Die shops that buy our smaller wire machines now ask for one that can cut steep draft.
We need a CNC wire EDM for large tapers, of the kind that runs a molybdenum wire to and fro. It will be sold with our existing control cabinet, pulse generator and filter tank, which stand apart.

1. Volume is 50 machines a year. Works cost is at most 9,000 euros each, without cabinet and tank.
2. The cutting field is at least 500 x 700 mm.
3. The wire leans at least 25° each way, along both axes, in plates up to 80 mm thick. Flushing must follow the wire.
4. Upright cuts reach through work at least 500 mm tall. Work weighs up to 500 kg.
5. The wire is the standard 0.18 mm. It runs at 10 m/s or more, under 8 to 12 N. At least 250 m passes between reversals, because sparking stops at each one.
6. Upright contours are true within 0.03 mm over 100 mm.
7. The work is live, with pulses of 100 V, and is flushed with water-based fluid. Fluid arrives at 1 bar in a 12 mm hose and returns through 25 mm hoses on G1 threads.
8. Opening any guard round the work stops both spark and wire.
9. With all travels used and guards shut, the machine keeps within 3.0 x 3.5 m of floor and 2.5 m of height. It weighs at most 2.5 t.
10. Customers' fixtures need 10 mm T-slots to DIN 650.

We mill, turn, grind, cut gears, bend and weld sheet, paint and assemble. Regular suppliers provide castings, forgings, extrusions, mouldings, springs, heat treatment, electronics and catalogue parts.

---

## What a 25° lean asks for

The lower wheel's centre lies 178 mm under the work's seat, and the upper one needs 82 mm over an 80 mm plate. The wheel centres therefore stand 340 mm apart. A lean of 25° shifts the upper wheel by 340 x tan 25° = 159 mm. I give both taper slides ±200 mm. That leans the wire 30.5°, or holds 25° with the centres 429 mm apart, for thicker plates.

Sparks push nothing, so the axes work against friction and the wire's pull, and only the lift carries weight. The wire at 12 N loads a wheel with 17 N where it turns a right angle. The heavy case is 500 kg of work on an insulated stand, for which I allow 600 kg.

## What moves, and what stands still

| Choice | Taken | Alternative at the brief's limits | Why it loses |
|---|---|---|---|
| Outline | Table on saddle | Travelling column | Saves floor that the brief allows, but drags column, arms, drum and the whole wire path along |
| Taper | Slides, with wheels and jets that lean too | Fixed wheels, wire bent over a guide | At 12 N and 25° the guide takes 2 x 12 x sin 12.5° = 5.2 N of side load from a wire that rubs past at 10 m/s, and the jet misses the slope |
| Tension | Hung weight | Spring on the same wheel | To stay within 16 to 24 N over 125 mm it needs 0.064 N/mm, and so 250 mm of stretch before it starts |
| Frames | Ribbed iron castings | Welded plate | Trays, cable ways and ribs become many cut pieces and seams, with the same milling afterwards |

The column stands beside the wire's plane, so the linkage can swing past it. Only the upper arm rises; the lower arm stays bolted to the column.

## Keeping wheels and jets in line

Two rods lie level, one in a tube under the taper slides and one in a tube on the lower arm. Each has a wheel head in front and a pivot 816 mm behind it. A 16 mm swing rod joins the pivots and so stays parallel to the wire. It rolls both rods for a lean along Y. For a lean along X, two tie rods pass its angle to forks that carry guide and jet. A spring on each fork takes up the lash of the pins.

The distance between the pivots changes, so the swing rod slides in a ball bush. The worst place is at the buffers, 5 mm beyond the travels, with the arm raised by 435 mm and both slides at 205 mm: √(775² + 205² + 205²) = 827 mm. The rod reaches 665 mm below its pivot, which leaves 36 mm of it in the 70 mm bush.

## Storing 250 m and turning it round

A 150 mm drum on a 1400 rpm motor gives π x 0.15 x 1400 / 60 = 11.0 m/s without a gearbox. Gears of 24:72 and 30:80 and a screw of 2 mm lead move the drum 0.25 mm a turn, so turns of 0.18 mm wire lie 0.07 mm apart. The drum travels, not the wire. Both strands meet it from fixed wheels, square to its axis at any taper.

The reversal signals are 170 mm apart: 680 turns x 0.472 m = 321 m. The drum's inertia is about 0.028 kg m²: 4.7 kg of steel at a radius of 72 mm, plus ends and motor. At 2.5 N m it stops in ½ x 0.028 x 147² / 2.5 = 121 rad, or 19 turns. That is 5 mm of carriage travel, and the buffer stands 15 mm past the signal.

The weight, with its block and wheel, pulls 20 N on two strands. Full taper on both slides lengthens the free spans by about 247 mm, which raises it about 125 mm. The rocking wheels add an estimated 15 mm, and 200 mm are available.

## 500 kg of live, wet work

Two 60 x 95 mm beams span 1100 mm. With the load in the middle each sags 2450 x 1100³ / (48 x 200,000 x 4.29 million) = 0.08 mm. Plates lie on the beams' tops and tall work on their ledges. Six phenolic posts insulate the stand; their upper and lower threads end 49 mm apart. The deck below has six T-slots.

The Y rails are 1720 mm long, so all four blocks stay on them at both ends of travel. Ball screws of 5 mm lead, with preloaded bearing pairs, serve the contour tolerance. A stepper that gives 4 N m while running pushes 4 x 2π x 0.9 / 0.005 = 4500 N. For the cost target I use steppers without encoders, and a plain gear motor for the lift. The lift's Tr24 x 5 screw locks itself: its lead angle is 4.2°, and friction of 0.1 holds up to about 5.9°.

## Materials and processes at 50 a year

| Pieces | Material | Process | What it asks of the shape |
|---|---|---|---|
| Bed, saddle, table, column, arms, V housing, drum base and carriage | Cast iron | Sand cast on foam patterns, then milled | Walls of 10 to 14 mm, core radii of 12 mm, raised pads, openings to every room |
| Bearing and nut housings of X and Y, drum housings | Cast iron | Milled from bar | Bores in line, flat feet |
| Covers, doors, walls, drum guard | Steel DC01 | Laser, bend, weld, paint | Inside bend radius of one thickness |
| Heads, forks, yokes, swing blocks | Stainless 304 | Milled | Slots open to a cutter |
| Work beams, cross bars | Stainless 420 | Milled; beams hardened and ground | Straight bars |
| Three gears, traverse and lift screws | Steel C45 | Hobbed or turned | Through bores, shoulders |
| Nuts of lift and traverse, fourth gear | Bronze | Milled, turned or hobbed | Enough thread length for low pressure |
| Posts, drum ends | Phenolic laminate | Turned | Blind threads in the posts |

Foam patterns leave no pattern plates or core boxes to pay off over 50 machines.

Bought: rails and blocks, ball screws, motors, bearings, couplings, ceramic wheels and wire guides, carbide contacts, bellows, switches, sensors, hinges, valves and oil parts.

## Order of assembly

1. Fit the bed's cables, rails and X drive, then the saddle, Y drive and table.
2. Mount relay board, drum base, drum carriage and tensioner.
3. Mount column, lift, lower arm and lower linkage.
4. Mount the upper arm, hang the taper slides from below, then add the upper linkage and swing rod.
5. Fit work stand and splash guard, finish the wiring, and close the covers.

## Check against the brief

| Target | Verdict |
|---|---|
| 1. Cost | Not costed: castings, bought parts, our hours and the enclosure have to be priced against 9,000 euros before release. Served by foam patterns, steppers without encoders, hung weight and catalogue rails |
| 2. Field | Met: 550 x 800 mm |
| 3. Lean | Met: 30.5° each way on both axes; the upper jet's fittings then clear an 80 mm plate by about 7 mm, or 4 mm with both leans at once. Both jets turn with the wire; how well they flush a leaning cut is open, as said below |
| 4. Work | Met: 609 mm from ledges to raised jet; the beams sag 0.08 mm under 500 kg. Work over 85 mm thick needs longer clamp screws than those supplied |
| 5. Wire | Speed met, 11.0 m/s. Length met, 321 m. Tension is 10 N at rest; running tension to be tested |
| 6. Contour | To be tested |
| 7. Fluid, insulation | Connections met: a push-in fitting for the 12 mm hose, and two G1 tails for 25 mm hoses. Insulation to be tested on each machine |
| 8. Guards | Missed: hands can reach live work and running wire past the guards, until the enclosure named below is designed. Both doors and the side flap have switches in the drum's run chain, to be tested with the cabinet, which cuts the spark |
| 9. Room, mass | To be checked with the enclosure named below. Without it: 2.51 x 3.01 m; 2.21 m high at the lamp with the arm raised; about 2000 kg dry, an estimate to be weighed |
| 10. T-slots | Sizes met: six slots 10 mm wide, with heads 17 x 7 mm. They lie in the deck below the insulated stand, so a fixture there must insulate the work. The lower arm sweeps 27 mm above this deck, and its wheel head 15 mm, or 11 mm when rolled for a lean; the buyer has to be asked whether customers' fixtures leave them room |

Trade-offs that I accept:

- The weight cannot take up the whole Z travel, so the arm is set before the wire is made fast.
- The main harness has no plugs between modules.

Still open, and to be settled before release:

- The lower jet stands 112 mm under plates on the beams' tops, so these are flushed mainly from above. A cut through 80 mm at 25° must show whether that is enough; if not, the stand needs lower beams.
- The Y conduit and the upper jet's hose flex on radii of 54 and 20 mm, where 58 and 24 mm are usual. Their loops must be widened, unless the makers confirm the life at these radii.

Two hazards in the model below that I don't accept, and that must go before I release it for building:

- The splash guard is open above and toward the column, and the drum's guard in front, so a hand can reach live work and running wire. An enclosure with door switches that stop spark and wire must close off table, arms, wire and drum; its cost, and its fit in the 0.49 m of floor left each way, have to be worked out.
- The emergency stop for the doors' side is on the cabinet, which stands apart. That side needs a button of its own, on the outside of the enclosure: the saddle's cover runs half a metre past the bed's end, so a button on table or bed would be shut in. Its place, in reach of whoever loads the table, and its cable to the run chain have to be worked out with the enclosure.

design.py (build123d, millimetres) builds the pieces and their assembly, and ends with product, the parts list, where each made piece names the folder of its shop programs. Its other words: bodies: what moves as one, the first standing still; joins: how the copies of a body hold; joints: a tree, each at 0 in the pose drawn; stops: copies that meet at the end of a range; loops: pins that close a linkage; couples: gears, screws, belts and cables; followers: pushed along until they touch; springs: their two ends; cables: drawn only; order: each copy with the way it comes from, and how far; show: about six seconds of the product at work; slings: cloth or cord fast to two bodies; carries: the load of its use; yearly: how many are made in a year; spec: the ratings, loads, sizes and flows of such a product; drives: what moves each axis; tools: tool points with their payload; unit: two parts of one bought reducer or screw; harnesses: wires and cables with their ends, holds and runs, cut to length. Part 1 of 11:

FILE: design.py
"""Large-taper CNC wire EDM with a reciprocating molybdenum wire."""

import math
from dataclasses import dataclass, replace
from functools import cache
from itertools import count, pairwise
from typing import NamedTuple

from build123d import *


# ---------------------------------------------------------------- Sizes

# Travels, from the pose as drawn; the limit switches trip beyond them, and the buffers end the ranges
X_TRAVEL, Y_TRAVEL, Z_TRAVEL, UV_TRAVEL, OVERTRAVEL = (-180, 370), (-440, 360), (-55, 430), (-200, 200), 5
X_RANGE, Y_RANGE, Z_RANGE, UV_RANGE = ((low - OVERTRAVEL, high + OVERTRAVEL) for low, high in (X_TRAVEL, Y_TRAVEL, Z_TRAVEL, UV_TRAVEL))
# The drum's carriage: the spans between its reversal signals, its overtravel dogs and its buffers, and that of the wire's layer
TRAVERSE_MIDDLE, REVERSAL_SPAN, TRIP_SPAN, BUFFER_SPAN, LAYER_W = -20, 170, 193, 200, 202
TRAVERSE_RANGE, TENSION_RANGE = (TRAVERSE_MIDDLE - BUFFER_SPAN / 2, TRAVERSE_MIDDLE + BUFFER_SPAN / 2), (-75, 200)
DOOR_SWING, FLAP_SWING = 180, 175.4

# Stock and fits
THIN, SHEET, PANEL, PLATE = 1.21, 1.52, 1.9, 3.04
WALL, LIGHT_WALL, RIB, CORE_R = 14, 12, 10, 12  # castings
RUN, TIGHT, SNUG = 0.05, 0.03, 0.02  # play of a running fit; interference of a press fit, and of a light one
FLAT = 1  # depth of the flat under a set screw
NIP = 0.5  # gap under a cap, so that its screws clamp the outer rings of a bearing pair

# Bed: origin on the floor under its middle
BED_L, BED_W, BED_H, BED_SOLE = 2000, 1210, 376, 4
BED_RIM, BED_DECK, BED_PAD, BED_RIB_FOOT = 20, 358, 380, 120
BED_RIBS_X, BED_RIBS_Y = (-835, -400, -40, 320, 700), (-425, 0, 425)
FEET = [(x, y) for x in (-920, 0, 920) for y in (-530, 530)]
FOOT_BOSS, FOOT_KEY, KEY_HOLE = (40, 70), 10, 15  # a long key reaches each foot through a plugged hole in the tray
BED_DRAIN, BED_EYES, EARTH_X = (-740, BED_W / 2, 328), (1100, 740), -780
RAIL_PAD_X, RAIL_PAD_W, PAD_T, BOARD_CABLE_SPAN = (-320, 1000), 100, 28, 210
RECESS_X, RECESS_Z, RECESS_W, RECESS_H, RECESS_D = -612, 101, 332, 130, 72
POWER_SOCKET, MOTOR_SOCKET, SIGNAL_SOCKET = (-96, 56, 52), (-16, 50, 46), (80, 28, 28)  # place, shell, screw square
SOCKET_DROP, SOCKET_BACK, SPARK_SOCKET = -3, 22, (43, 20, 46)  # place, thread, span
EARTH_NUT, LOCK_WASHER, LUG_T = (6, 10, 5.2), (6.4, 11, 0.7), 0.8  # bore, outside, height

# Saddle: origin in its middle, on the tops of the X blocks
SADDLE_X, SADDLE_L, SADDLE_W, SADDLE_SKIRT, SADDLE_TOP = 285, 770, 1120, -37, 132
BEAM_W, BEAM_L, BEAM_FOOT, BEAM_TOP, TROUGH_FLOOR, Y_RAIL_PAD = 650, 1380, 42, 143, 110, 150
PRONG_W, PRONG_TIP, SADDLE_RIB_FOOT, BEAM_DECK = 150, 60, 10, 18
X_RAIL_L, X_GAUGE, X_BLOCK_SPAN = 1200, 850, 536
Y_RAIL_L, Y_GAUGE, Y_BLOCK_SPAN, RAIL_SHOULDER = 1720, 440, 740, 4
BLOCK_FOOT = (80, 70, 32)  # along, across, thickness
SWING_RECESS, SADDLE_PLUG_AT = ((-135, 90), 80, 30), (358, 39)  # the recess: span, foot, and depth at the top

# Bellows on the wet side of X: half their width, their height, and their skirt's height over the pads
SCREW_BELLOWS, RAIL_BELLOWS, RAIL_BELLOWS_X, WAY_FOLDS = (56, 92, 4), (52, 42, 1), -290, 28
BELLOWS_TAB, BLOCK_END_HOLES = 18, [(-20, 38), (20, 38)]

# Feed drives of X and Y: origin on the screw at its bearing shoulder, +x toward the motor
FEED_D, FEED_LEAD, FEED_HEIGHT, FEED_FOOT, FEED_W = 32, 5, 45, 20, 100
FEED_BEARING_WALL, FEED_MOTOR_WALL, FEED_COUPLING_AT = (0, 36), (98, 110), 47
X_DRIVE_AT, X_SCREW_L, X_NUT_AT, X_TAIL_L = 680, 730, -60, 70
Y_DRIVE_AT, Y_SCREW_L, Y_TAIL_L = 497, 1300, 195
TAIL_WALL, CAP_D, CAP_T, CAP_CIRCLE, SHAFT_SEAL, TAIL_SEAL = 20, 68, 10, 57, (26, 38, 7), (20, 38, 7)
HOUSING_L, HOUSING_W, HOUSING_TOP, X_TAIL_TOP = 50, 92, 55, 38

# Table: origin in its middle, on the tops of the Y blocks
TABLE_Y, TABLE_W, TABLE_L, TABLE_FOOT = 40, 770, 1290, 62
GUTTER_X, GUTTER_L, GUTTER_FOOT, GUTTER_FLOOR, GUTTER_TOP, GUTTER_RIM = (-390, 495), 1368, 122, 135, 158, 26
DECK_W, DECK_L, DECK_TOP = 740, 1160, 153
T_SLOT_PITCH, T_SLOT_NECK, T_SLOT_HEAD = 140, (10, 10), (17, 17)  # DIN 650 T-slot 10: width, depth
SKIRT_Z, Y_COVER_TOP = (-44, 89), 115
GUTTER_DRAIN, SPOUT_W, PLUG_SQUEEZE = (-412, 642, 114), 54, 0.6
SUMP_L, SUMP_DROP, PORT_WALL, DRAIN_PIPE, DRAIN_ELBOW = 48, 14, 24, (27, 33.7, 420), (42, 38)  # bore, outside, length; outside, leg
SKIRT_KNEE, SKIRT_LEAN, COVER_LUG = 25, 30, (15, 28)  # the lug: width, foot

# Work stand
STAND_W, POST_H, CROSS_BAR_H, WORK_BEAM_H, LEDGE = 60, 105, 40, 95, (20, 12)
POST_PITCH, STAND_SPAN, WORK_BEAM_SPAN, BEAM_STEP, BEAM_SCREW_SPAN = 270, 1100, 680, 40, 36
CLAMP_PITCH, CLAMP_HOLES, CLAMP_THREAD_L, CLAMP_WASHER = 50, 21, 25, (10.5, 20, 2)
WORK_W, WORK_T, CLAMP_Y, CLAMP_W, CLAMP_T, CLAMP_SLOT, WORK_TERMINAL_X = 160, 30, (-45, 65), 30, 15, (-20, 30), -160

# Splash guard: origin over the table's middle, on the gutter's rim
GUARD_X, GUARD_L, GUARD_H, GUARD_LIP, GUARD_POST = (-390, 458), 1360, 328, 20, 20
FLAP_Z, FLAP_KNUCKLE, FAR_RETURN, POST_WALL, POST_CAP = 155, 6, 100, 2, 2
FLAP_MAGNET, FLAP_MAGNET_Z, DOOR_MAGNET, DOOR_CATCH, CATCH_SPAN = (10, 3), 300, (12, 10), (20, 13), 50
DOOR_STOP_W, DOOR_SWITCH, DOOR_SWITCH_Z, DOOR_SWITCH_SPAN, FLAP_SWITCH_Z, LATCH_PLAY = 300, (13, 88, 25), 52, 190, 250, (0.1, 1.3)
DOOR_FOOT, DOOR_T, DOOR_SPLIT, DOOR_GAP, HINGE_GAP, HINGE_LEAF = 12, 15, -28, 3, 11, 3
HINGE_HEIGHTS, HANDLE_AT, HANDLE_SPAN = (75, 272), (-197, 252), 100
STRIP_X, STRIP_L, STRIP_T, STRIP_WEB, STRIP_RIBS, STRIP_RIB, STRIP_PITCH = 28, 820, 14, 7, 4, 8, 11
STRIP_H = (STRIP_RIBS - 1) * STRIP_PITCH + STRIP_RIB

# Column: origin in the middle of its way face, on the bed
COLUMN_X, COLUMN_Y, COLUMN_W, COLUMN_D, COLUMN_H = -480, 300, 232, 172, 1712
COLUMN_FLANGE, COLUMN_FOOT, SLOT_W, SLOT_Z = 44, 30, 76, (820, 1660)
Z_RAIL_L, Z_GAUGE, Z_BLOCK_SPAN, Z_BLOCKS_AT = 790, 120, 200, 1125
WINDOW_W, WINDOW_H, WINDOW_HEIGHTS = 100, 160, (220, 660, 1125)
VENT_D, VENT_SPAN, VENT_Z = 22, 174, 714
COLUMN_FACE, DIAPHRAGMS, CABLE_PASS = 20, (400, 790), (80, 24, 85)  # the pass: width, height, and place on the carriage
CABLE_HOLE, HOSE_HOLE = (-24, 22), (29, 22)  # in the carriage: place, diameter
CARRIAGE_T, CARRIAGE_Z, CARRIAGE_STEP, CARRIAGE_TONGUE = 22, (-145, 167), -40, 164
HOOD_FRONT, HOOD_BACK, HOOD_TOP, HOOD_LIP, HOOD_KNEE, HOOD_FOOT, HOOD_BEVEL = -38, 244, 93, 60, -180, -257, 26
BELLOWS_FOLDS, BELLOWS_PLEAT, BELLOWS_FRAME = 20, 13, 2

# Lift: heights from the column's top
LIFT_D, LIFT_LEAD, LIFT_SCREW_L, LIFT_SCREW_Y, LIFT_NUT_W, LIFT_NUT_BACK = 24, 5, 700, 42, 50, 28
LIFT_PLATE_D, LIFT_PLATE_T, LIFT_SHELF_T, LIFT_BEARING_Z, BELT_Z, BELT_W = 242, 22, 10, 8, 35, 15
BELT_PITCH, LIFT_TEETH, LIFT_MOTOR_SHAFT, LIFT_MOTOR_SPIGOT = 5, (20, 40), 10, 36
BELT_SPAN, TAKE_UP = 156.7, 6  # of a belt 465 long
LIFT_DOG_Z, LIFT_DOG_H = 60, 31

# Upper arm and V housing: origin at the foot of the knob's end face, +x outward
ARM_X, ARM_Z, ARM_L, ARM_W, ARM_H = 339, 1405, 968, 244, 268
ARM_NOSE_H, ARM_SLOPE, ARM_STEP, ARM_BACK_WALL = 141, (-617, -269), (-657, 57), 20
ARM_COVER_AT, ARM_COVER = (-798, 158), (312, 185)
ARM_SKIRT_H, END_SKIRT_H = 65, 84
UV_X, U_PLATE, V_PLATE, V_PLATE_Y, PLATE_CORNER = -4, (220, 280, 29), (220, 250, 20), 150, 3
V_HOUSING_L, V_HOUSING_W, V_HOUSING_H, U_PLATE_STEP = 644, 268, 105, 8

# Drives of U and V, in the same frame
SMALL_RAIL_L, UV_GAUGE, UV_BLOCK_SPAN, UV_LEDGE, UV_AXIS, UV_BRIDGE = 590, 150, 110, 25, 32, 36
UV_D, UV_LEAD, UV_NUT_AT, UV_HOUSING_L, UV_BRACKET, UV_COUPLING_AT = 16, 4, -252, 30, (-548, -490), -538
FLANGE_D, FLANGE_T, FLANGE_GROOVE, KNOB_AT, KNOB_DIAL, KNOB_SCREW_AT = 63, 20, (9, 11), 21, 15, 23
UV_ROOM, UV_OPENING, UV_CEILING = (LIGHT_WALL - V_HOUSING_L, -LIGHT_WALL), 84, V_HOUSING_H - LIGHT_WALL
UV_HOUSING_TOP, UV_COUPLING_ROOM, CAM_Y, CAM_FLAT = 22, (8, 45), (-15, -5), 10

# Taper linkage: origins at the main wheels' centres and at the swing pivots
WIRE_X, WIRE_D, UPPER_Z, LOWER_Z = 381, 0.18, 1175, 835
MAIN_R, IDLER_R, HUB_W, AXLE_D = 20, 15, 16, 8  # wheel radii at the groove's root
LINK_L, TIE_DROP, TIE_D, TIE_EYE, TIE_PIN = 816, 42, 10, 7, 4
TUBE_D, TUBE_BORE, TUBE_L, TUBE_FLAT, FLINGER_T, ROD_D, ROD_END = 45, 25, 660, 20, 8, 20, 14
HEAD_W, HEAD_SHANK, YOKE_SHANK, YOKE_BACK, YOKE_TOP = 40, -86, (32, 54), 22, 68
HEAD_SLOPE = ((-14, 47), (32, 14))
HEAD_IDLER, FOLLOWER = (-28, 27), (-12, 38)
CONTACT_D, CONTACT_PRESS = 12, 1  # the contact stands proud of the idler's groove, so that the wire bears on it
CONTACT = (-50, HEAD_IDLER[1] + IDLER_R + CONTACT_PRESS - CONTACT_D / 2)
FORK_W, FORK_DISC, FORK_PLATE, NOZZLE_THREAD, NOZZLE_GROOVE = 52, 56, (-62, -50), 14, (2, 7)
THRUST_WASHER, WAVE_WASHER, WAVE_FITTED = (8.1, 15, 0.5), (8.4, 16, 0.5), 0.7  # a pair takes the end play out of each pivot
FORK_GAP, SWING_LUG_Y = (-HEAD_W / 2 - THRUST_WASHER[2], HEAD_W / 2 + WAVE_FITTED), (WAVE_FITTED - HUB_W / 2, HUB_W / 2 - THRUST_WASHER[2])
FORK_BACK, FORK_LUG, TIE_GAP, SWING_LUG = -12, 14, TIE_EYE + 0.2, 20
HEAD_ANCHOR, FORK_ANCHOR, ANCHOR_D = (-80, HEAD_W / 2, 0), (-6, FORK_W / 2, -34), 5
SPRING_Y, SPRING_D, SPRING_WIRE, SPRING_COILS, SPRING_FREE = 35, 10, 1, 30, 46
ROD_SEAL, ROD_SEAL_ROOM = (24, 32, 4), 5
NOZZLE_LAND, NOZZLE_WAIST, NOZZLE_BORE, NOZZLE_INLET, WIRE_GUIDE = 15, 11, 4, 3, (8, 4)
WHEEL_CAP_THREAD, WHEEL_CAP_SEAT, WHEEL_CAP_FLATS, NOZZLE_FLATS = 27, -14, 16, 19
WHEEL_SLOT_END, CONTACT_FLOOR, TAG_T, TAG_L, TAG_DROP = -46, 26, 0.76, 20, 2.8
SWING_D, SWING_Y, SWING_REACH, SWING_BLOCK_Y, SWING_NECK = 16, -23, 665, (-42, 22), 30
BALL_BUSH, SLEEVE_L, PIVOT_BUSH, CONTACT_W, TIE_SLOT, SWING_FLAT = (28, 70), 168, (10, 12), 10, (-9, 20), (-74, -32)
CARRIER_Y, CARRIER_L, CARRIER_BAR, SHIELD_TOP = (36, 62), 216, (-378, 288), 68
CARRIER_BAR_Z, CARRIER_ROOT, TUBE_PAD = (38, 60), 8, 30

# Hoses to the upper nozzle: origins on the elbows' screws
SUPPLY_HOSE, NOZZLE_HOSE, HOSE_ELBOW_T, HOSE_ELBOW_DROP, HOSE_ELBOW_LEG, HOSE_SPACER = 12, 6, 20, 16, 24, 14
SUPPLY_ELBOW_AT, REDUCER_X, ELBOW_MOUTH = (-62, 44), 198, (-18, 10, 0)

# Drum unit: origins under the drum's axis in the wire's plane, on the bed and on the carriage
DRUM_X, DRUM_PAD, DRUM_BASE_W, DRUM_BASE_H = -835, 388, 244, 311
DRUM_BASE_Y, DRUM_WAY_Y, DRUM_WAY_T, DRUM_TROUGH_W, DRUM_TROUGH = (-258, 330), (-320, 380), 37, 136, 255
DESK_W, DESK_AT, DESK_PANEL = 230, (-390, 198), (200, 118)
BUTTONS = ((-42, 8), (38, 8), (72, -28))
SLED_W, SLED_Y, SLED_T, SLED_SKIRT, SLED_NOSE = 270, (-177, 300), 53, 77, 160
SLED_GAUGE, SLED_BLOCK_SPAN, SLED_BLOCKS_AT = 190, 310, 100
SLED_FIXTURE = [(x, y) for x in (-46, 46) for y in (-119, 178)]  # sunk holes under the housings hold it for milling
DRUM_D, DRUM_WALL, DRUM_Y, DRUM_AXIS, DRUM_SHAFT_D, DRUM_RIM = 150, 6, (-90, 130), 89, 25, 6
GEAR_HOUSING_Y, MOTOR_HOUSING_Y, DRUM_HOUSING_X, DRUM_HOUSING_H, DRUM_HOUSING_FOOT = (-177, -99), (139, 217), (-97, 108), 176, 17
DRUM_MOTOR_CIRCLE, DRUM_MOTOR_SPIGOT = 130, 110  # IEC 71 B5
TERMINAL_BOX_X, TERMINAL_BOX_W, TERMINAL_BOX_TOP, TERMINAL_Z = (60, 140), 76, 104, 88
BEARING_KEEPER_D, BEARING_KEEPER_CIRCLE = 74, 62
DRUM_GUARD_Y, DRUM_GUARD_KNEE, DRUM_GUARD_TOP = (GEAR_HOUSING_Y[1], MOTOR_HOUSING_Y[0]), (-116, 195), (-12, 450)
DRUM_GUARD_EAR, DRUM_GUARD_EAR_R = (-82, 136), 12  # an ear of each side is screwed to a housing
GUARD_HANDLE_AT = 160  # along the slope

# Traverse gearing, 0.25 for each turn of the drum
MODULE, BACKLASH, ROOT_FILLET, GEAR_W, FIRST_PAIR, SECOND_PAIR = 1.5, 0.1, 0.5, 14, (24, 72), (30, 80)
FIRST_PAIR_Y, SECOND_PAIR_Y, GEAR_WALL_Y, GEAR_BORE, IDLER_HUB = -171, -154, -137, 12, 24
TRAVERSE_D, TRAVERSE_LEAD, TRAVERSE_L, TRAVERSE_NUT_Y, TRAVERSE_BUSH, TRAVERSE_BUSH_L = 16, 2, 315, 60, (14, 20, 26), 25
COUNTER_BUSH, OILER, OILER_X, GREASE_WAY, GREASE_RISER, GREASE_WAY_Z = (16, 30), (6, 6), -21, 4.8, 4.2, 247
SENSORS_Y, SENSOR_X, SENSOR_Z, SENSOR_SHELF, GEAR_SHIELD_WING = (45, 75), -163, (-19, 31), (54, 304), 60  # the shelf: reach, height
DOG_L, DOG_REACH, DOG_Z, DOG_STEPS = 60, 38, -55, 8
KEY_W, KEY_L, KEY_SEAT, KEYWAY, CRANK_FLATS, CRANK_END = 4, 12, 2.5, 1.8, 9, FIRST_PAIR_Y - 2.5  # DIN 6885 A: depths in shaft and hub
CIRCLIP_T, CIRCLIP_GROOVE = 1, (11.5, 1.1)  # DIN 471 12: the groove's diameter and width

# Tensioner: origin on the weighted wheel
TENSION_X, TENSION_Z, TENSION_RISE, TENSION_RAIL_L, TENSION_PLATE_T = -678, 575, 238, 360, 15.88
WEIGHT, TENSION_PLATE_X, TENSION_PLATE_Z, TENSION_EAR, TENSION_SWITCH_X = (38, 80, 80), (-18, 38), (-150, 290), (-15, 105), 14.5
LAY_X, SWIVEL_X = -638, -600  # between these two wheels the upper strand runs along the lower rod's axis

# Limit switches: origin between the two screws, on the mounting face, with the plunger along +z
SWITCH_W, SWITCH_T, SWITCH_Z, SWITCH_HOLES, SWITCH_OUTLET = 30, 16, (-38, 12), 20, -46
ROLLER_D, ROLLER_TOP, PLUNGER_STROKE, TRIP_PRESS = 12, 32, 5, 3
TRIP_DOG, TRIP_FLAT, TRIP_RAMP = (50, 12, 20), 26, 30

# Relay board, upright in the drum base behind a service window
BOARD_AT, BOARD_W, BOARD_H, BOARD_T, BOARD_HOLE, BOARD_HOLE_EDGE = (-35, 0, 117), 110, 150, 1.6, 3.2, 5
BOARD_PLATE_W, BOARD_STANDOFF, SERVICE_WINDOW, SERVICE_LAP = 220, (4.2, 10), (260, 160), 16
GASKET_T, GASKET_FITTED = 3, 2

# Ways for cables, oil and fluid
X_TRACK_Y, X_LOOP_Y, X_LOOP_H, X_LOOP_END, X_CONDUIT = 80, 200, 126, -440, 21  # the loops of X and Y lean, for a wider bend
Y_TRACK_X, Y_LOOP_X, Y_CONDUIT, CLIP_BAND, CLIP_REACH = -282, -355, 16, 1.5, 20
U_LOOP_X, U_LOOP_Y, U_LOOP_Z, V_LOOP_AT, COLUMN_RUNS = -81, 174, 130, (-144, 75), (40, 140)
BED_TRUNK, DOOR_CABLE_Y, TIE_MOUNT_H = RECESS_X + MOTOR_SOCKET[0], 250, 7
OIL_TUBE, OIL_PORT, OIL_LINE_Z, OIL_PUMP_Y, OIL_PISTON_AT, OIL_PUMP_STROKE = 4, 6, 84, -330, 36, 25
DISTRIBUTOR, DISTRIBUTOR_HOLES, OUTLET_PITCH = (116, 18, 20), 102, 14
MANIFOLD, MANIFOLD_Z, VALVE_SPAN, VALVE_H, VALVE_PLUG_Z, PUSH_IN_H, PUSH_IN_DEPTH = (110, 30, 40), 380, 50, 40, 15, 24, 15


class Cover(NamedTuple):
    """A notched way cover: origin in the middle of its top's mounting edge, +x outward."""
    width: float
    length: float
    height: float
    notch: float  # width between the prongs
    apron: tuple  # width at the foot, and depth, of the wall in the notch
    tunnel: tuple  # width, and depth of its roof
    undercut: tuple  # length and height cut off the sides' corners
    corner: tuple  # depths of the screws in each side's flange


X_COVER = Cover(SADDLE_W, 452, 172, 740, (294, 164), (124, 76), (80, 44), (16, 150))
NEAR_COVER = Cover(TABLE_W, 445, 160, 400, (212, 136), (110, 57), (76, 44), (16, 77))
FAR_COVER = NEAR_COVER._replace(length=465, undercut=(4, 4))
PRONG_L, PRONG_H, PRONG_BEVEL, TRIM_W, SIDE_FLANGE, CORNER_INSET = 165, 87, 15, 10, 17, 9
SCALE_H, X_SCALE_L, Y_SCALE_L, UV_SCALE_L = 19, 600, 940, 390
LONG_POINTER, SHORT_POINTER = (40, 34), (16, 22)  # foot, rise


class RailSize(NamedTuple):
    """A profile rail with its square block."""
    width: float
    height: float
    pitch: float
    screw: tuple  # thread, length
    hole: tuple  # diameter, counterbore, its depth
    top: float
    block: tuple  # length, width, gap under it
    pattern: tuple  # along, across, thread, depth
    buffer: tuple  # diameter, height, stud

    def port(self):
        return self.block[0] / 2, 0, (self.height + self.top - 1) / 2


RAIL_15 = RailSize(15, 15, 60, (4, 16), (4.5, 7.5, 5.3), 28, (61, 34, 4.3), (26, 26, 4, 7), (12, 14, 5))
RAIL_20 = RailSize(20, 17.5, 60, (5, 20), (6, 9.5, 8.5), 30, (77, 44, 4.6), (36, 32, 5, 8), (12, 14, 5))
RAIL_30 = RailSize(28, 26, 80, (8, 30), (9, 14, 12), 45, (97, 60, 6), (40, 40, 8, 12), (20, 20, 8))


class NutSize(NamedTuple):
    """A flanged ball nut."""
    bore: float
    body: float
    length: float
    flange: float
    thickness: float
    flats: float
    circle: float
    screw: float

    def port(self):
        """The M6 oil hole in the flange's rim, between two screws."""
        return Pos(self.thickness / 2, 0, 0) * Rot(157.5, 0, 0) * Pos(0, self.flange / 2, 0) * Rot(0, 180, 0)


NUT_32, NUT_16 = NutSize(FEED_D, 50, 40, 80, 12, 62, 65, 8), NutSize(UV_D, 28, 30, 48, 10, 40, 38, 5)


class StepperSize(NamedTuple):
    """A square stepping motor."""
    side: float
    length: float
    flange: float
    square: float
    hole: float
    spigot: float
    shaft: tuple


NEMA_34, NEMA_23 = StepperSize(86, 150, 10, 69.6, 5.5, 73, (14, 35)), StepperSize(57, 76, 5, 47.14, 5, 38.1, (8, 21))


class CouplingSize(NamedTuple):
    """A flexible coupling with two slit hubs."""
    bore: float
    outside: float
    length: float
    hub: float
    screw: tuple  # thread, length, and its seat's height over the slit

    def seats(self):
        return grid(wide(self.length - self.hub, self.length / 2), (self.bore + self.outside) / 4, self.screw[2])


COUPLING_40, COUPLING_25, SLIT = CouplingSize(14, 40, 50, 19, (5, 16, 4)), CouplingSize(8, 25, 30, 11, (3, 10, 3)), 1.2
BEARING_204, BEARING_6000, BEARING_6804 = (20, 28.6, 47, 14), (10, 15.1, 26, 8), (20, 23.8, 32, 7)  # bore, inner ring, outside, width
SHOULDER_204, SHOULDER_6000, COUPLING_WAY = 40, 21, 46
PITCH = {3: 0.5, 4: 0.7, 5: 0.8, 6: 1, 8: 1.25, 10: 1.5, 12: 1.75, 16: 2, 20: 2.5}
CLEARANCE = {3: 3.4, 4: 4.5, 5: 5.5, 6: 6.6, 8: 9, 10: 11, 12: 13.5, 16: 17.5}
COUNTERBORE = {3: 6.5, 4: 8, 5: 10, 6: 11, 8: 15, 10: 18, 12: 20}
CAP_HEAD = {3: (5.5, 2.5), 4: (7, 3), 5: (8.5, 4), 6: (10, 5), 8: (13, 6), 10: (16, 8), 12: (18, 10), 16: (24, 14)}  # diameter, key
BUTTON_HEAD = {3: (5.7, 2), 4: (7.6, 2.5), 5: (9.5, 3)}
HEX_HEAD = {8: (13, 5.3), 10: (16, 6.4), 12: (18, 7.5)}  # across flats, height
CAP, BUTTON, HEX, GRUB, STUD, DOWEL = "ISO4762", "ISO7380", "ISO4017", "ISO4026", "ROD", "ISO2338"
G1, G1_PITCH, G1_DEPTH, G1_4, G1_4_PITCH = 33.25, 2.309, 16, 13.16, 1.337
GLAND_PITCH, GLAND_SIZES = 1.5, {12: (15, 16.7, 22, 5.1), 16: (19, 21.2, 25, 7.5)}  # across flats, cap, height, cable

# ---------------------------------------------------------------- Features

CUT = Mode.SUBTRACT
RIGHT, LEFT, BACK, FRONT, UP, DOWN = (1, 0, 0), (-1, 0, 0), (0, 1, 0), (0, -1, 0), (0, 0, 1), (0, 0, -1)
ACROSS = {"x": (Plane.YZ, RIGHT), "y": (Plane.XZ, BACK), "z": (Plane.XY, UP)}
CORNERS = (45, 135, 225, 315)
HANGING = (Align.CENTER, Align.CENTER, Align.MAX)
Z_TO_X, Z_TO_FRONT, X_TO_Y, ABOUT_FACE, UPSIDE_DOWN = Rot(0, 90, 0), Rot(90, 0, 0), Rot(0, 0, 90), Rot(0, 0, 180), Rot(180, 0, 0)
Z_TO_RIGHT = X_TO_Y * Z_TO_FRONT  # an upright plate that faces +x


def wide(size, middle=0):
    return middle - size / 2, middle + size / 2


def grid(xs, ys, zs):
    """All points with these coordinates; a single number stands for itself."""
    xs, ys, zs = (v if isinstance(v, (tuple, list)) else (v,) for v in (xs, ys, zs))
    return [(x, y, z) for x in xs for y in ys for z in zs]


def polar(circle, angles):
    return [(circle / 2 * math.cos(math.radians(a)), circle / 2 * math.sin(math.radians(a))) for a in angles]


def mirrored(half):
    """An outline that is symmetric about its second axis, from its half."""
    return half + [(-p[0], *p[1:]) for p in reversed(half)]


def spot(frame, *point):
    return [round(v, 3) for v in (frame * Pos(*point) if point else frame).position]


def heading(frame, way):
    return [round(v, 6) for v in (frame * Pos(way)).position - frame.position]


def facing(frame, point, out):
    """A frame on a face, with +z out of it."""
    return frame * Location(Plane(point, z_dir=out))


def standing(frame, point, out, up):
    """A frame on a face, with +y out of it and +z along it."""
    return frame * Location(Plane(point, x_dir=Vector(out).cross(Vector(up)), z_dir=up))


def lying(frame, point, out, along):
    """A frame on a face, with +z out of it and +x along it."""
    return frame * Location(Plane(point, x_dir=along, z_dir=out))


def outline(points):
    """A closed sketch; a third number rounds that corner."""
    with BuildSketch() as sketch:
        Polygon(*[p[:2] for p in points], align=None)
        for radius in sorted({p[2] for p in points if len(p) > 2}):
            fillet([sketch.vertices().sort_by_distance((*p[:2], 0))[0] for p in points if p[2:] == (radius,)], radius)
    return sketch.sketch


def push(axis, sketch, span, mode=Mode.ADD):
    """Extrudes a sketch over a span of an axis. Its coordinates are y, z across x; x, z across y; x, y across z."""
    plane, way = ACROSS[axis]
    extrude(Pos(Vector(way) * min(span)) * (plane * sketch), abs(span[1] - span[0]), dir=way, mode=mode)


def prism(axis, points, span, mode=Mode.ADD):
    push(axis, outline(points), span, mode)


def pads(axis, spans_u, spans_v, span, radius=0, mode=Mode.ADD):
    """A rectangle for each pair of spans, with rounded corners."""
    with BuildSketch() as sketch:
        for u in spans_u:
            for v in spans_v:
                with Locations((sum(u) / 2, sum(v) / 2)):
                    size = abs(u[1] - u[0]), abs(v[1] - v[0])
                    RectangleRounded(*size, radius) if radius else Rectangle(*size)
    push(axis, sketch.sketch, span, mode)


def slab(xs, ys, zs, radius=0, mode=Mode.ADD):
    pads("z", [xs], [ys], zs, radius, mode)


def rounds(axis, diameter, span, centres=((0, 0),), mode=Mode.ADD):
    with BuildSketch() as sketch:
        with Locations(*centres):
            Circle(diameter / 2)
    push(axis, sketch.sketch, span, mode)


def bore(axis, diameter, span, centres=((0, 0),)):
    rounds(axis, diameter, span, centres, CUT)


def hexagon(axis, flats, span, mode=Mode.ADD):
    with BuildSketch() as sketch:
        RegularPolygon(flats / 2, 6, major_radius=False)
    push(axis, sketch.sketch, span, mode)


def turned(axis, profile, mode=Mode.ADD):
    """Revolves a profile of (radius, place along the axis) points."""
    plane, about = {"x": (Plane.YX, Axis.X), "y": (Plane.XY, Axis.Y), "z": (Plane.XZ, Axis.Z)}[axis]
    revolve(plane * outline(profile), about, mode=mode)


def stepped(axis, start, steps, lead_in=0.5):
    """A shaft of (diameter, end) steps, with both ends chamfered."""
    profile = []
    for diameter, end in steps:
        profile += [(diameter / 2, start), (diameter / 2, end)]
        start = end
    (r0, first), *middle, (r1, last) = profile
    turned(axis, [(0, first), (r0 - lead_in, first), (r0, first + lead_in), *middle, (r1, last - lead_in), (r1 - lead_in, last), (0, last)])


def flats(axis, across, span):
    """Two flats on a round piece, square to the first of the other axes."""
    pads(axis, [(side * across / 2, side * across) for side in (-1, 1)], [wide(2 * across)], span, mode=CUT)


def bays(span, ribs):
    """The rooms that ribs leave in a span."""
    edges = [span[0] - RIB / 2, *ribs, span[1] + RIB / 2]
    return [(a + RIB / 2, b - RIB / 2) for a, b in pairwise(edges)]


def folded(axis, path, span, t=SHEET):
    """Sheet bent along a path, with the metal to the path's left and an inside radius of one thickness."""
    ways = [(Vector(b) - Vector(a)).normalized() for a, b in pairwise(path)]
    face, back = [], []
    for point, before, after in zip(path, ways[:1] + ways, ways + ways[-1:]):
        mitre = Vector(UP).cross(before + after) * (t / (1 + before.dot(after)))
        turn = round(before.cross(after).Z, 6)
        radii = ((), ()) if not turn else ((2 * t,), (t,)) if turn > 0 else ((t,), (2 * t,))
        face.append((*point, *radii[0]))
        back.append((point[0] + mitre.X, point[1] + mitre.Y, *radii[1]))
    prism(axis, face + back[::-1], span)


@cache
def screw(standard, d, length):
    with BuildPart() as part:
        turned("z", [(0, -length), (d / 2 - 0.4, -length), (d / 2, 0.4 - length), (d / 2, 0), (0, 0)])
        if standard == CAP:
            head, key = CAP_HEAD[d]
            turned("z", [(0, 0), (head / 2, 0), (head / 2, 0.9 * d), (0.45 * head, d), (0, d)])
            hexagon("z", key, (0.45 * d, d), CUT)
        elif standard == BUTTON:
            head, key = BUTTON_HEAD[d]
            turned("z", [(0, 0), (head / 2, 0), (head / 2, 0.15 * d), (0.27 * head, 0.55 * d, 0.4 * d), (0, 0.55 * d)])
            hexagon("z", key, (0.2 * d, d), CUT)
        elif standard == HEX:
            hexagon("z", HEX_HEAD[d][0], (0, HEX_HEAD[d][1]))
        elif standard == GRUB:
            hexagon("z", d / 2, (-0.45 * d, 0), CUT)
    return part.part


@cache
def plain_pin(d, length, lead_in):
    with BuildPart() as part:
        stepped("z", 0, [(d, length)], lead_in)
    return part.part


def copies(name, count, first=1):
    return [f"{name}-{k}" for k in range(first, first + count)]


def put(names, way=UP, travel=100):
    """A step of the assembly."""
    return {"put": [names] if isinstance(names, str) else names, "from": list(way), "travel": travel}


@dataclass
class Screws:
    """Like screws or dowels at the same points of each frame. They come from `out`, pass `grip` before their thread, and lie `sink` deep.
    Those in a pocket leave it by the move `then`."""
    name: str
    standard: str
    d: int
    length: int
    grip: float
    frames: list
    points: list
    out: tuple
    sink: float = 0
    then: tuple = ()
    pitch: float = 0

    def __post_init__(self):
        self.pitch = self.pitch or PITCH[self.d]

    def seats(self, piece=Location()):
        """Where the heads bear, seen from a piece's frame."""
        return [piece.inverse() * facing(frame, point, self.out) for frame in self.frames for point in self.points]

    def placed(self):
        if self.standard == DOWEL:
            return [seat * Pos(0, 0, -self.length) * plain_pin(self.d, self.length, self.d / 10) for seat in self.seats()]
        return [seat * screw(self.standard, self.d, self.length) for seat in self.seats()]

    def names(self, frame=None):
        each = len(self.points)
        return copies(self.name, each * len(self.frames)) if frame is None else copies(self.name, each, frame * each + 1)

    def step(self, frame=None, beyond=1):
        at, travel = self.frames[frame or 0], self.length + self.sink + beyond
        if self.then:
            return {"put": self.names(frame), "path": [heading(at, Vector(self.out) * travel), heading(at, self.then)]}
        return put(self.names(frame), heading(at, self.out), travel)

    def steps(self):
        return [self.step(frame) for frame in range(len(self.frames))]


def cut_holes(holes):
    """Cuts holes of (mouth, diameter, depth) as one feature."""
    add([mouth * Solid.make_cylinder(d / 2, depth, -Plane.XY) for mouth, d, depth in holes if depth], mode=CUT)


def drill(piece, *groups):
    """Clearance holes and counterbores in the piece that stands at this frame."""
    seats = [(group, seat) for group in groups for seat in group.seats(piece)]
    cut_holes([*((seat, group.d + SNUG if group.standard == DOWEL else CLEARANCE[group.d], group.grip) for group, seat in seats),
               *((seat * Pos(0, 0, group.sink), COUNTERBORE[group.d], group.sink) for group, seat in seats if group.sink)])


def tap(piece, *groups):
    """Threads and dowels' seats, with room for the lead of tap or reamer."""
    cut_holes((seat * Pos(0, 0, -group.grip), group.d - SNUG * (group.standard == DOWEL), group.length - group.grip + 3.5 * group.pitch)
              for group in groups for seat in group.seats(piece))


def fittings(name, d, depth, frames, out=UP, pitch=0):
    """Threaded fittings, one at each frame's origin."""
    return Screws(name, STUD, d, depth, 0, frames, [(0, 0, 0)], out, pitch=pitch)


def trip_dogs(switch, travel):
    """Where a slide that runs along the switch's x carries its two dogs: each has just pressed the roller home at its end."""
    return [switch * Pos(side * TRIP_FLAT / 2 - end, 0, ROLLER_TOP - TRIP_PRESS) for end, side in zip(travel, (1, -1))]


class Hold(NamedTuple):
    """A clip or tie mount on a piece, for a bundle of diameter d that runs along the frame's x."""
    piece: str
    frame: Location
    d: float


@dataclass
class Guide:
    """Rails along x of a frame that lies midway between them, on their bed. As drawn, the blocks stand off the middle by the travel.
    Their oil ports face each other."""
    name: str
    size: RailSize
    frame: Location
    length: float
    gauge: float
    span: float
    travel: tuple
    buffer_side: int = -1

    def __post_init__(self):
        size, middle = self.size, -sum(self.travel) / 2
        lines, stations = sorted(set(wide(self.gauge))), sorted(set(wide(self.span, middle)))
        self.rails = [self.frame * Pos(0, y, 0) for y in lines]
        self.blocks = [self.frame * Pos(x, y, 0) * Rot(0, 0, turn) for y in lines for x, turn in zip(stations, (0, 180))]
        stroke = self.travel[1] - self.travel[0] + self.span + size.block[0] + size.buffer[0]
        beside = lines[-1] + self.buffer_side * ((size.width + size.buffer[0]) / 2 + 1)
        stud = size.buffer[2]
        self.buffers = Screws(f"{self.name} buffer", STUD, stud, 2 * stud, 0, [self.frame], grid(wide(stroke), beside, 0), UP)
        web = size.height - size.hole[2]
        self.screws = Screws(f"{self.name} rail screw", CAP, *size.screw, web, self.rails,
                             grid(rail_holes(size, self.length), 0, web), UP, size.hole[2])
        self.rail_names, self.block_names = copies(f"{self.name} rail", len(self.rails)), copies(f"{self.name} block", len(self.blocks))

    def block_screws(self, length, thickness):
        """The screws that hold a slide of this thickness on the blocks."""
        along, across, d, depth = self.size.pattern
        grip = length - depth + 2
        points = grid(wide(along), wide(across), self.size.top + grip)
        return Screws(f"{self.name} block screw", CAP, d, length, grip, self.blocks, points, UP, thickness - grip)


def rail_holes(size, length):
    count = int((length - 30) // size.pitch) + 1
    return [(k - (count - 1) / 2) * size.pitch for k in range(count)]


def nut_holes(size):
    return polar(size.circle, (-45, 0, 45, 135, 180, 225))


def pulley_d(teeth):
    return BELT_PITCH * teeth / math.pi - 1.14


# ---------------------------------------------------------------- Places

BED = Location()
SOCKET_PANEL = Pos(RECESS_X, RECESS_D - BED_W / 2, RECESS_Z) * Z_TO_FRONT
SOCKETS = [SOCKET_PANEL * Pos(x, SOCKET_DROP, PLATE) for x, _, _ in (POWER_SOCKET, MOTOR_SOCKET, SIGNAL_SOCKET)]
SPARK_SOCKETS = [SOCKET_PANEL * Pos(SPARK_SOCKET[0], y, PLATE) for y in wide(SPARK_SOCKET[2])]
EARTH = facing(BED, (EARTH_X, BED_RIBS_Y[0], BED_RIB_FOOT), DOWN)
EARTH_LUG = EARTH * Pos(0, 0, LOCK_WASHER[2] + EARTH_NUT[2])
EARTH_WASHERS = [EARTH, EARTH_LUG * Pos(0, 0, LUG_T)]  # the first nut locks the stud, and the second clamps the lug

SADDLE = Pos(SADDLE_X, 0, BED_PAD + RAIL_30.top)
TABLE = SADDLE * Pos(0, TABLE_Y, Y_RAIL_PAD + RAIL_30.top)
X_GUIDE = Guide("X", RAIL_30, Pos(SADDLE_X + sum(X_RANGE) / 2, 0, BED_PAD), X_RAIL_L, X_GAUGE, X_BLOCK_SPAN, X_RANGE)
Y_GUIDE = Guide("Y", RAIL_30, SADDLE * Pos(0, 0, Y_RAIL_PAD) * X_TO_Y, Y_RAIL_L, Y_GAUGE, Y_BLOCK_SPAN, Y_RANGE)
Y_DRIVE_PAD = Y_RAIL_PAD - 12
Y_NUT_PAD = Y_DRIVE_PAD + FEED_HEIGHT + HOUSING_TOP - Y_RAIL_PAD - RAIL_30.top
FEEDS = [Pos(X_DRIVE_AT, 0, BED_PAD + FEED_HEIGHT), SADDLE * Pos(0, Y_DRIVE_AT, Y_DRIVE_PAD + FEED_HEIGHT) * X_TO_Y]
FEED_TAILS = [feed * Pos(-length - TAIL_WALL, 0, 0) for feed, length in zip(FEEDS, (X_SCREW_L, Y_SCREW_L))]
FEED_HOUSINGS = [FEEDS[0] * Pos(SADDLE_X + X_NUT_AT - X_DRIVE_AT, 0, 0), FEEDS[1] * Pos(TABLE_Y - Y_DRIVE_AT, 0, 0)]
FEED_NUTS = [at * Pos(HOUSING_L / 2, 0, 0) for at in FEED_HOUSINGS]
FEED_MOTORS = [at * Pos(FEED_MOTOR_WALL[1], 0, 0) for at in FEEDS]
T_SLOTS = [(k - 2.5) * T_SLOT_PITCH for k in range(6)]
SCREW_BELLOWS_AT = FEED_TAILS[0] * Pos(TAIL_WALL, 0, SCREW_BELLOWS[2] - FEED_HEIGHT)
RAIL_BELLOWS_AT = [Pos(RAIL_BELLOWS_X, y, BED_PAD + RAIL_BELLOWS[2]) for y in wide(X_GAUGE)]
BED_PORT, TABLE_PORT = facing(BED, BED_DRAIN, BACK), lying(TABLE, GUTTER_DRAIN, BACK, DOWN)
DRAIN_BEND = TABLE_PORT * Pos(0, 0, DRAIN_PIPE[2] - 2 * G1_DEPTH + DRAIN_ELBOW[1])

COVERS = [SADDLE * Pos(SADDLE_L / 2, 0, SADDLE_TOP), *(TABLE * Rot(0, 0, turn) * Pos(TABLE_L / 2, 0, Y_COVER_TOP) for turn in (-90, 90))]
CHEEKS = [at * Pos(cover.length, y, 0) for at, cover in zip(COVERS, (X_COVER, NEAR_COVER, FAR_COVER)) for y in wide(cover.notch - SHEET)]
SKIRTS = [TABLE * Rot(0, 0, turn) * Pos(TABLE_W / 2 - PANEL, 0, 0) * Z_TO_RIGHT for turn in (0, 180)]
X_SCALE = SADDLE * Pos(0, -SADDLE_W / 2, SADDLE_SKIRT + 5) * Z_TO_FRONT
Y_SCALE = SKIRTS[0] * Pos(0, SKIRT_Z[0] + 3, PANEL)

POSTS = [TABLE * Pos(point) for point in grid((-POST_PITCH, 0, POST_PITCH), wide(STAND_SPAN), DECK_TOP)]
CROSS_BARS = [TABLE * Pos(0, y, DECK_TOP + POST_H) for y in wide(STAND_SPAN)]
WORK_BEAMS = [TABLE * Pos(x, 0, DECK_TOP + POST_H + CROSS_BAR_H) * Rot(0, 0, turn) for x, turn in zip(wide(WORK_BEAM_SPAN), (0, 180))]
WORK = TABLE * Pos(0, -CLAMP_PITCH, DECK_TOP + POST_H + CROSS_BAR_H + WORK_BEAM_H)
WORK_TERMINAL = facing(CROSS_BARS[1], (WORK_TERMINAL_X, -STAND_W / 2, CROSS_BAR_H / 2), FRONT)
CLAMPS = [WORK * Rot(0, 0, turn) * Pos(WORK_BEAM_SPAN / 2, 2 * CLAMP_PITCH, 0) for turn in (0, 180)]

GUARD = TABLE * Pos(0, 0, GUTTER_TOP)
GUARD_W = GUARD_X[1] - GUARD_X[0]
NEAR_WALL, FAR_WALL = (GUARD * Pos(sum(GUARD_X) / 2, y, 0) for y in wide(GUARD_L))
GUARD_POSTS = [NEAR_WALL * Pos(x, SHEET + GUARD_POST / 2, 0) for x in wide(GUARD_W - GUARD_POST)]
FLAP = NEAR_WALL * Pos(0, 0, FLAP_Z)
FLAP_MAGNETS = [facing(at, (0, -GUARD_POST / 2, FLAP_MAGNET_Z), BACK) for at in GUARD_POSTS]
FLAP_HINGE = FLAP * Pos(0, -FLAP_KNUCKLE / 2, 0)
HINGE_Y = (SHEET + GUARD_POST + HINGE_GAP / 2 - GUARD_L / 2, GUARD_L / 2 - FAR_RETURN - HINGE_GAP / 2)
DOOR_HINGES = [GUARD * Pos(GUARD_X[1] + HINGE_LEAF / 2, y, z) * Rot(0, 0, turn) for y, turn in zip(HINGE_Y, (0, 180)) for z in HINGE_HEIGHTS]
DOORS = GUARD * Pos(GUARD_X[1], DOOR_SPLIT, 0)
LATCH = DOORS * Pos(-DOOR_T / 2, 8, GUARD_H)
HANDLE = GUARD * Pos(GUARD_X[1], *HANDLE_AT)
DOOR_STOP = DOORS * Pos(-DOOR_T, 0, GUTTER_FLOOR - GUTTER_TOP)
DOOR_CATCHES = [facing(DOOR_STOP, (0, y, DOOR_SWITCH_Z), RIGHT) for y in wide(CATCH_SPAN)]
# Near door, far door and flap each have a switch and a magnet of their own
DOOR_SWITCHES = [*(DOOR_STOP * Pos(-PLATE, y, DOOR_SWITCH_Z) * Rot(turn, 0, 0) for y, turn in zip(wide(DOOR_SWITCH_SPAN), (180, 0))),
                 GUARD_POSTS[1] * Pos(-GUARD_POST / 2, 4, FLAP_SWITCH_Z) * Rot(-90, 0, 0)]
DOOR_MAGNETS = [*(facing(at, (PLATE + DOOR_T - SHEET, 0, 0), LEFT) for at in DOOR_SWITCHES[:2]),
                facing(NEAR_WALL, (GUARD_W / 2 - GUARD_POST - DOOR_SWITCH[0] - 9, SHEET, FLAP_SWITCH_Z), BACK)]
STRIP = TABLE * Pos(STRIP_X, -GUTTER_L / 2, GUTTER_FOOT + 3 + STRIP_H / 2) * Z_TO_FRONT

COLUMN = Pos(COLUMN_X, COLUMN_Y, BED_PAD)
COLUMN_TOP = COLUMN * Pos(0, 0, COLUMN_H)
UPRIGHT = Z_TO_FRONT * X_TO_Y  # a guide that runs up a face which looks to the front
Z_GUIDE = Guide("Z", RAIL_20, COLUMN * Pos(0, 0, Z_BLOCKS_AT + sum(Z_RANGE) / 2) * UPRIGHT, Z_RAIL_L, Z_GAUGE, Z_BLOCK_SPAN, Z_RANGE, 1)
CARRIAGE = COLUMN * Pos(0, -RAIL_20.top, Z_BLOCKS_AT)
LIFT_NUT = COLUMN * Pos(0, LIFT_SCREW_Y, Z_BLOCKS_AT)
LIFT_MOTOR_Y = LIFT_SCREW_Y + BELT_SPAN
LIFT_SCREW, LIFT_MOTOR = COLUMN_TOP * Pos(0, LIFT_SCREW_Y, 0), COLUMN_TOP * Pos(0, LIFT_MOTOR_Y, 0)
LIFT_LOCKNUT_Z = BELT_Z + BELT_W + 2
BELLOWS = COLUMN * Pos(0, 0, Z_BLOCKS_AT + CARRIAGE_Z[1])
BELLOWS_H = COLUMN_H + HOOD_LIP - Z_BLOCKS_AT - CARRIAGE_Z[1]
BELLOWS_BAR_H = HOOD_LIP - BELLOWS_FRAME - LIFT_PLATE_T
BELLOWS_BAR = COLUMN_TOP * Pos(0, 0, LIFT_PLATE_T)
COLUMN_COVERS = [COLUMN * Pos(0, COLUMN_D, z) * ABOUT_FACE * Z_TO_FRONT for z in WINDOW_HEIGHTS]
THRUST_BEARINGS = [*(at * Z_TO_X * Pos(0, 0, z) for at in FEEDS for z in (0, BEARING_204[3])), LIFT_SCREW * Pos(0, 0, LIFT_BEARING_Z)]
BEARING_CAPS = [*(at * ABOUT_FACE * Z_TO_X for at in FEEDS + FEED_TAILS), LIFT_SCREW * Pos(0, 0, LIFT_PLATE_T)]
LOCKNUTS = [*(at * Z_TO_X * Pos(0, 0, 2 * BEARING_204[3]) for at in FEEDS), LIFT_SCREW * Pos(0, 0, LIFT_LOCKNUT_Z)]

ARM_Y = COLUMN_Y - RAIL_20.top - CARRIAGE_T - ARM_W / 2
ARM = Pos(ARM_X, ARM_Y, ARM_Z)
ARM_WINDOW = ARM * Pos(ARM_COVER_AT[0], -ARM_W / 2, ARM_COVER_AT[1]) * Z_TO_FRONT
ARM_SKIRTS = [ARM * Pos(ARM_STEP[0] / 2, y, 0) * Z_TO_FRONT for y in (PANEL - ARM_W / 2, ARM_W / 2)]
END_SKIRT = ARM * Pos(-PANEL, 0, 0) * Z_TO_RIGHT
UV_FACE = UV_LEDGE - RAIL_15.top
U_SLIDE = Pos(UV_X, ARM_Y, ARM_Z + UV_FACE)
V_HOUSING = U_SLIDE * Pos(0, -V_HOUSING_L / 2, -U_PLATE[2] - V_HOUSING_H) * Rot(0, 0, -90)
V_SLIDE = Pos(UV_X, V_PLATE_Y, V_HOUSING.position.Z + UV_FACE)

U_GUIDE, V_GUIDE = (Guide(name, RAIL_15, at * Pos(-V_HOUSING_L / 2, 0, UV_LEDGE) * UPSIDE_DOWN, SMALL_RAIL_L, UV_GAUGE, UV_BLOCK_SPAN, UV_RANGE)
                    for name, at in (("U", ARM), ("V", V_HOUSING)))
TAPERS = [at * Pos(0, 0, UV_AXIS) for at in (ARM, V_HOUSING)]
TAPER_HOUSINGS = [at * Pos(UV_NUT_AT, 0, 0) for at in TAPERS]
TAPER_NUTS = [at * Pos(UV_HOUSING_L / 2, 0, 0) for at in TAPER_HOUSINGS]
TAPER_BRACKETS = [at * Pos(UV_BRACKET[0], 0, 0) for at in TAPERS]
TAPER_MOTORS = [at * ABOUT_FACE for at in TAPER_BRACKETS]
TAPER_BEARINGS = [at * Pos(UV_BRACKET[1] - 10, 0, 0) * Z_TO_X for at in TAPERS]
TAPER_THRUST_BEARINGS = [at * Pos(x, 0, 0) * Z_TO_X for at in TAPERS for x in (0, BEARING_6000[3])]
SMALL_COUPLINGS = [at * Pos(UV_COUPLING_AT, 0, 0) * UPSIDE_DOWN for at in TAPERS]
KNOBS = [at * Pos(KNOB_AT, 0, 0) for at in TAPERS]
UV_SCALES = [Pos(UV_X + 6, ARM_Y - ARM_W / 2, ARM_Z + 13) * Z_TO_FRONT, V_SLIDE * Pos(V_HOUSING_W / 2, -6, 16) * Z_TO_RIGHT]
U_POINTER = U_SLIDE * Pos(6, -ARM_W / 2 - 2, -U_PLATE_STEP) * X_TO_Y
POINTERS = [Pos(X_GUIDE.frame.position.X, -SADDLE_W / 2 - 4, BED_H) * X_TO_Y, SADDLE * Pos(TABLE_W / 2 + 6, 0, SADDLE_TOP),
            V_SLIDE * Pos(V_HOUSING_W / 2 + 4, -6, -V_PLATE[2] - THIN)]

WHEEL_X = WIRE_X - MAIN_R
HEADS = [Pos(WHEEL_X, 0, UPPER_Z), Pos(WHEEL_X, 0, LOWER_Z) * UPSIDE_DOWN]
PIVOTS = [Pos(WHEEL_X - LINK_L, 0, z) for z in (UPPER_Z, LOWER_Z)]
TUBES = [Pos(WHEEL_X + HEAD_SHANK - FLINGER_T - TUBE_L / 2, 0, z) for z in (UPPER_Z, LOWER_Z)]
TUBE_ENDS = [at * Rot(0, 0, turn) * Pos(TUBE_L / 2, 0, 0) * Z_TO_X for at in TUBES for turn in (0, 180)]
ROD_BEARINGS = [at * Pos(0, 0, -ROD_SEAL_ROOM - BEARING_6804[3]) for at in TUBE_ENDS]
CARRIER, LOWER_ARM = Pos(UV_X, 0, UPPER_Z), Pos(UV_X, 0, LOWER_Z)
CARRIER_TOP = V_SLIDE.position.Z - V_PLATE[2] - UPPER_Z
FORK_COVERS = [at * Rot(0, 0, turn) * Pos(0, -FORK_W / 2, 0) * Z_TO_FRONT for at in HEADS for turn in (0, 180)]
SLOPE_MIDDLE, SLOPE_RUN = (Vector(HEAD_SLOPE[0]) + Vector(HEAD_SLOPE[1])) / 2, Vector(HEAD_SLOPE[1]) - Vector(HEAD_SLOPE[0])
HEAD_COVERS = [at * Pos(SLOPE_MIDDLE.X, 0, SLOPE_MIDDLE.Y) * Rot(0, math.degrees(math.atan2(-SLOPE_RUN.Y, SLOPE_RUN.X)), 0) for at in HEADS]
NOZZLES = [at * Pos(MAIN_R, 0, FORK_PLATE[0]) for at in HEADS]
NOZZLE_L = FORK_PLATE[1] - FORK_PLATE[0]
ELBOWS, PORT_PLUGS = ([at * Rot(0, 0, turn) * Pos(0, FORK_W / 2, NOZZLE_L / 2) * Rot(0, turn, 0) for at, turn in zip(NOZZLES, turns)]
                      for turns in ((0, 180), (180, 0)))
CONTACTS = [at * Pos(CONTACT[0], 0, CONTACT[1]) for at in HEADS]
TAGS = [at * Pos(0, CONTACT_W / 2, 0) for at in CONTACTS]
TIES = [at * Pos(-LINK_L / 2, 0, -TIE_DROP) for at in HEADS]
SWING_ROD = PIVOTS[0] * Pos(0, SWING_Y, 0)
BUSH_KEEPER = PIVOTS[1] * Pos(0, 0, SWING_NECK + SLEEVE_L)
PIVOT_BUSHES = [*(at * Pos(0, y, 0) for at in HEADS for y in wide(HEAD_W - PIVOT_BUSH[1])), *PIVOTS]
THRUST_WASHERS = [facing(at, (0, y, 0), FRONT) for frames, y in ((HEADS, -HEAD_W / 2), (PIVOTS, HUB_W / 2)) for at in frames]
WAVE_WASHERS = [facing(at, (0, y, 0), BACK) for frames, y in ((HEADS, HEAD_W / 2), (PIVOTS, -HUB_W / 2)) for at in frames]
SPRING_EYES = [Vector(x, SPRING_Y, z) for x, _, z in (HEAD_ANCHOR, FORK_ANCHOR)]
SPRING_L = (SPRING_EYES[1] - SPRING_EYES[0]).length - ANCHOR_D
FORK_SPRINGS = [facing(at, SPRING_EYES[0], SPRING_EYES[1] - SPRING_EYES[0]) * Pos(0, 0, ANCHOR_D / 2) for at in HEADS]
HOSE_ELBOWS = [CARRIER * Pos(SUPPLY_ELBOW_AT[0], CARRIER_Y[1] + HOSE_SPACER, SUPPLY_ELBOW_AT[1]), Pos(REDUCER_X, TUBE_FLAT + HOSE_SPACER, UPPER_Z)]
INLET, OUTLET = (Pos(0, HOSE_ELBOW_T / 2, -HOSE_ELBOW_DROP) * Rot(0, turn, 0) * Pos(0, 0, HOSE_ELBOW_LEG) for turn in (-135, 135))

TENSION = Pos(TENSION_X, 0, TENSION_Z)
TENSION_FACE = HUB_W / 2 + WEIGHT[1] + RAIL_15.top
TENSION_GUIDE = Guide("Tension", RAIL_15, TENSION * Pos(0, TENSION_FACE, sum(TENSION_RANGE) / 2) * UPRIGHT, TENSION_RAIL_L, 0, 0, TENSION_RANGE, 1)
LAY_WHEEL, SWIVEL_WHEEL = (Pos(x, 0, LOWER_Z + IDLER_R) for x in (LAY_X, SWIVEL_X))
STANDOFFS = [*(TENSION * Pos(x, 0, TENSION_RISE) for x in wide(4 * IDLER_R)), LAY_WHEEL]
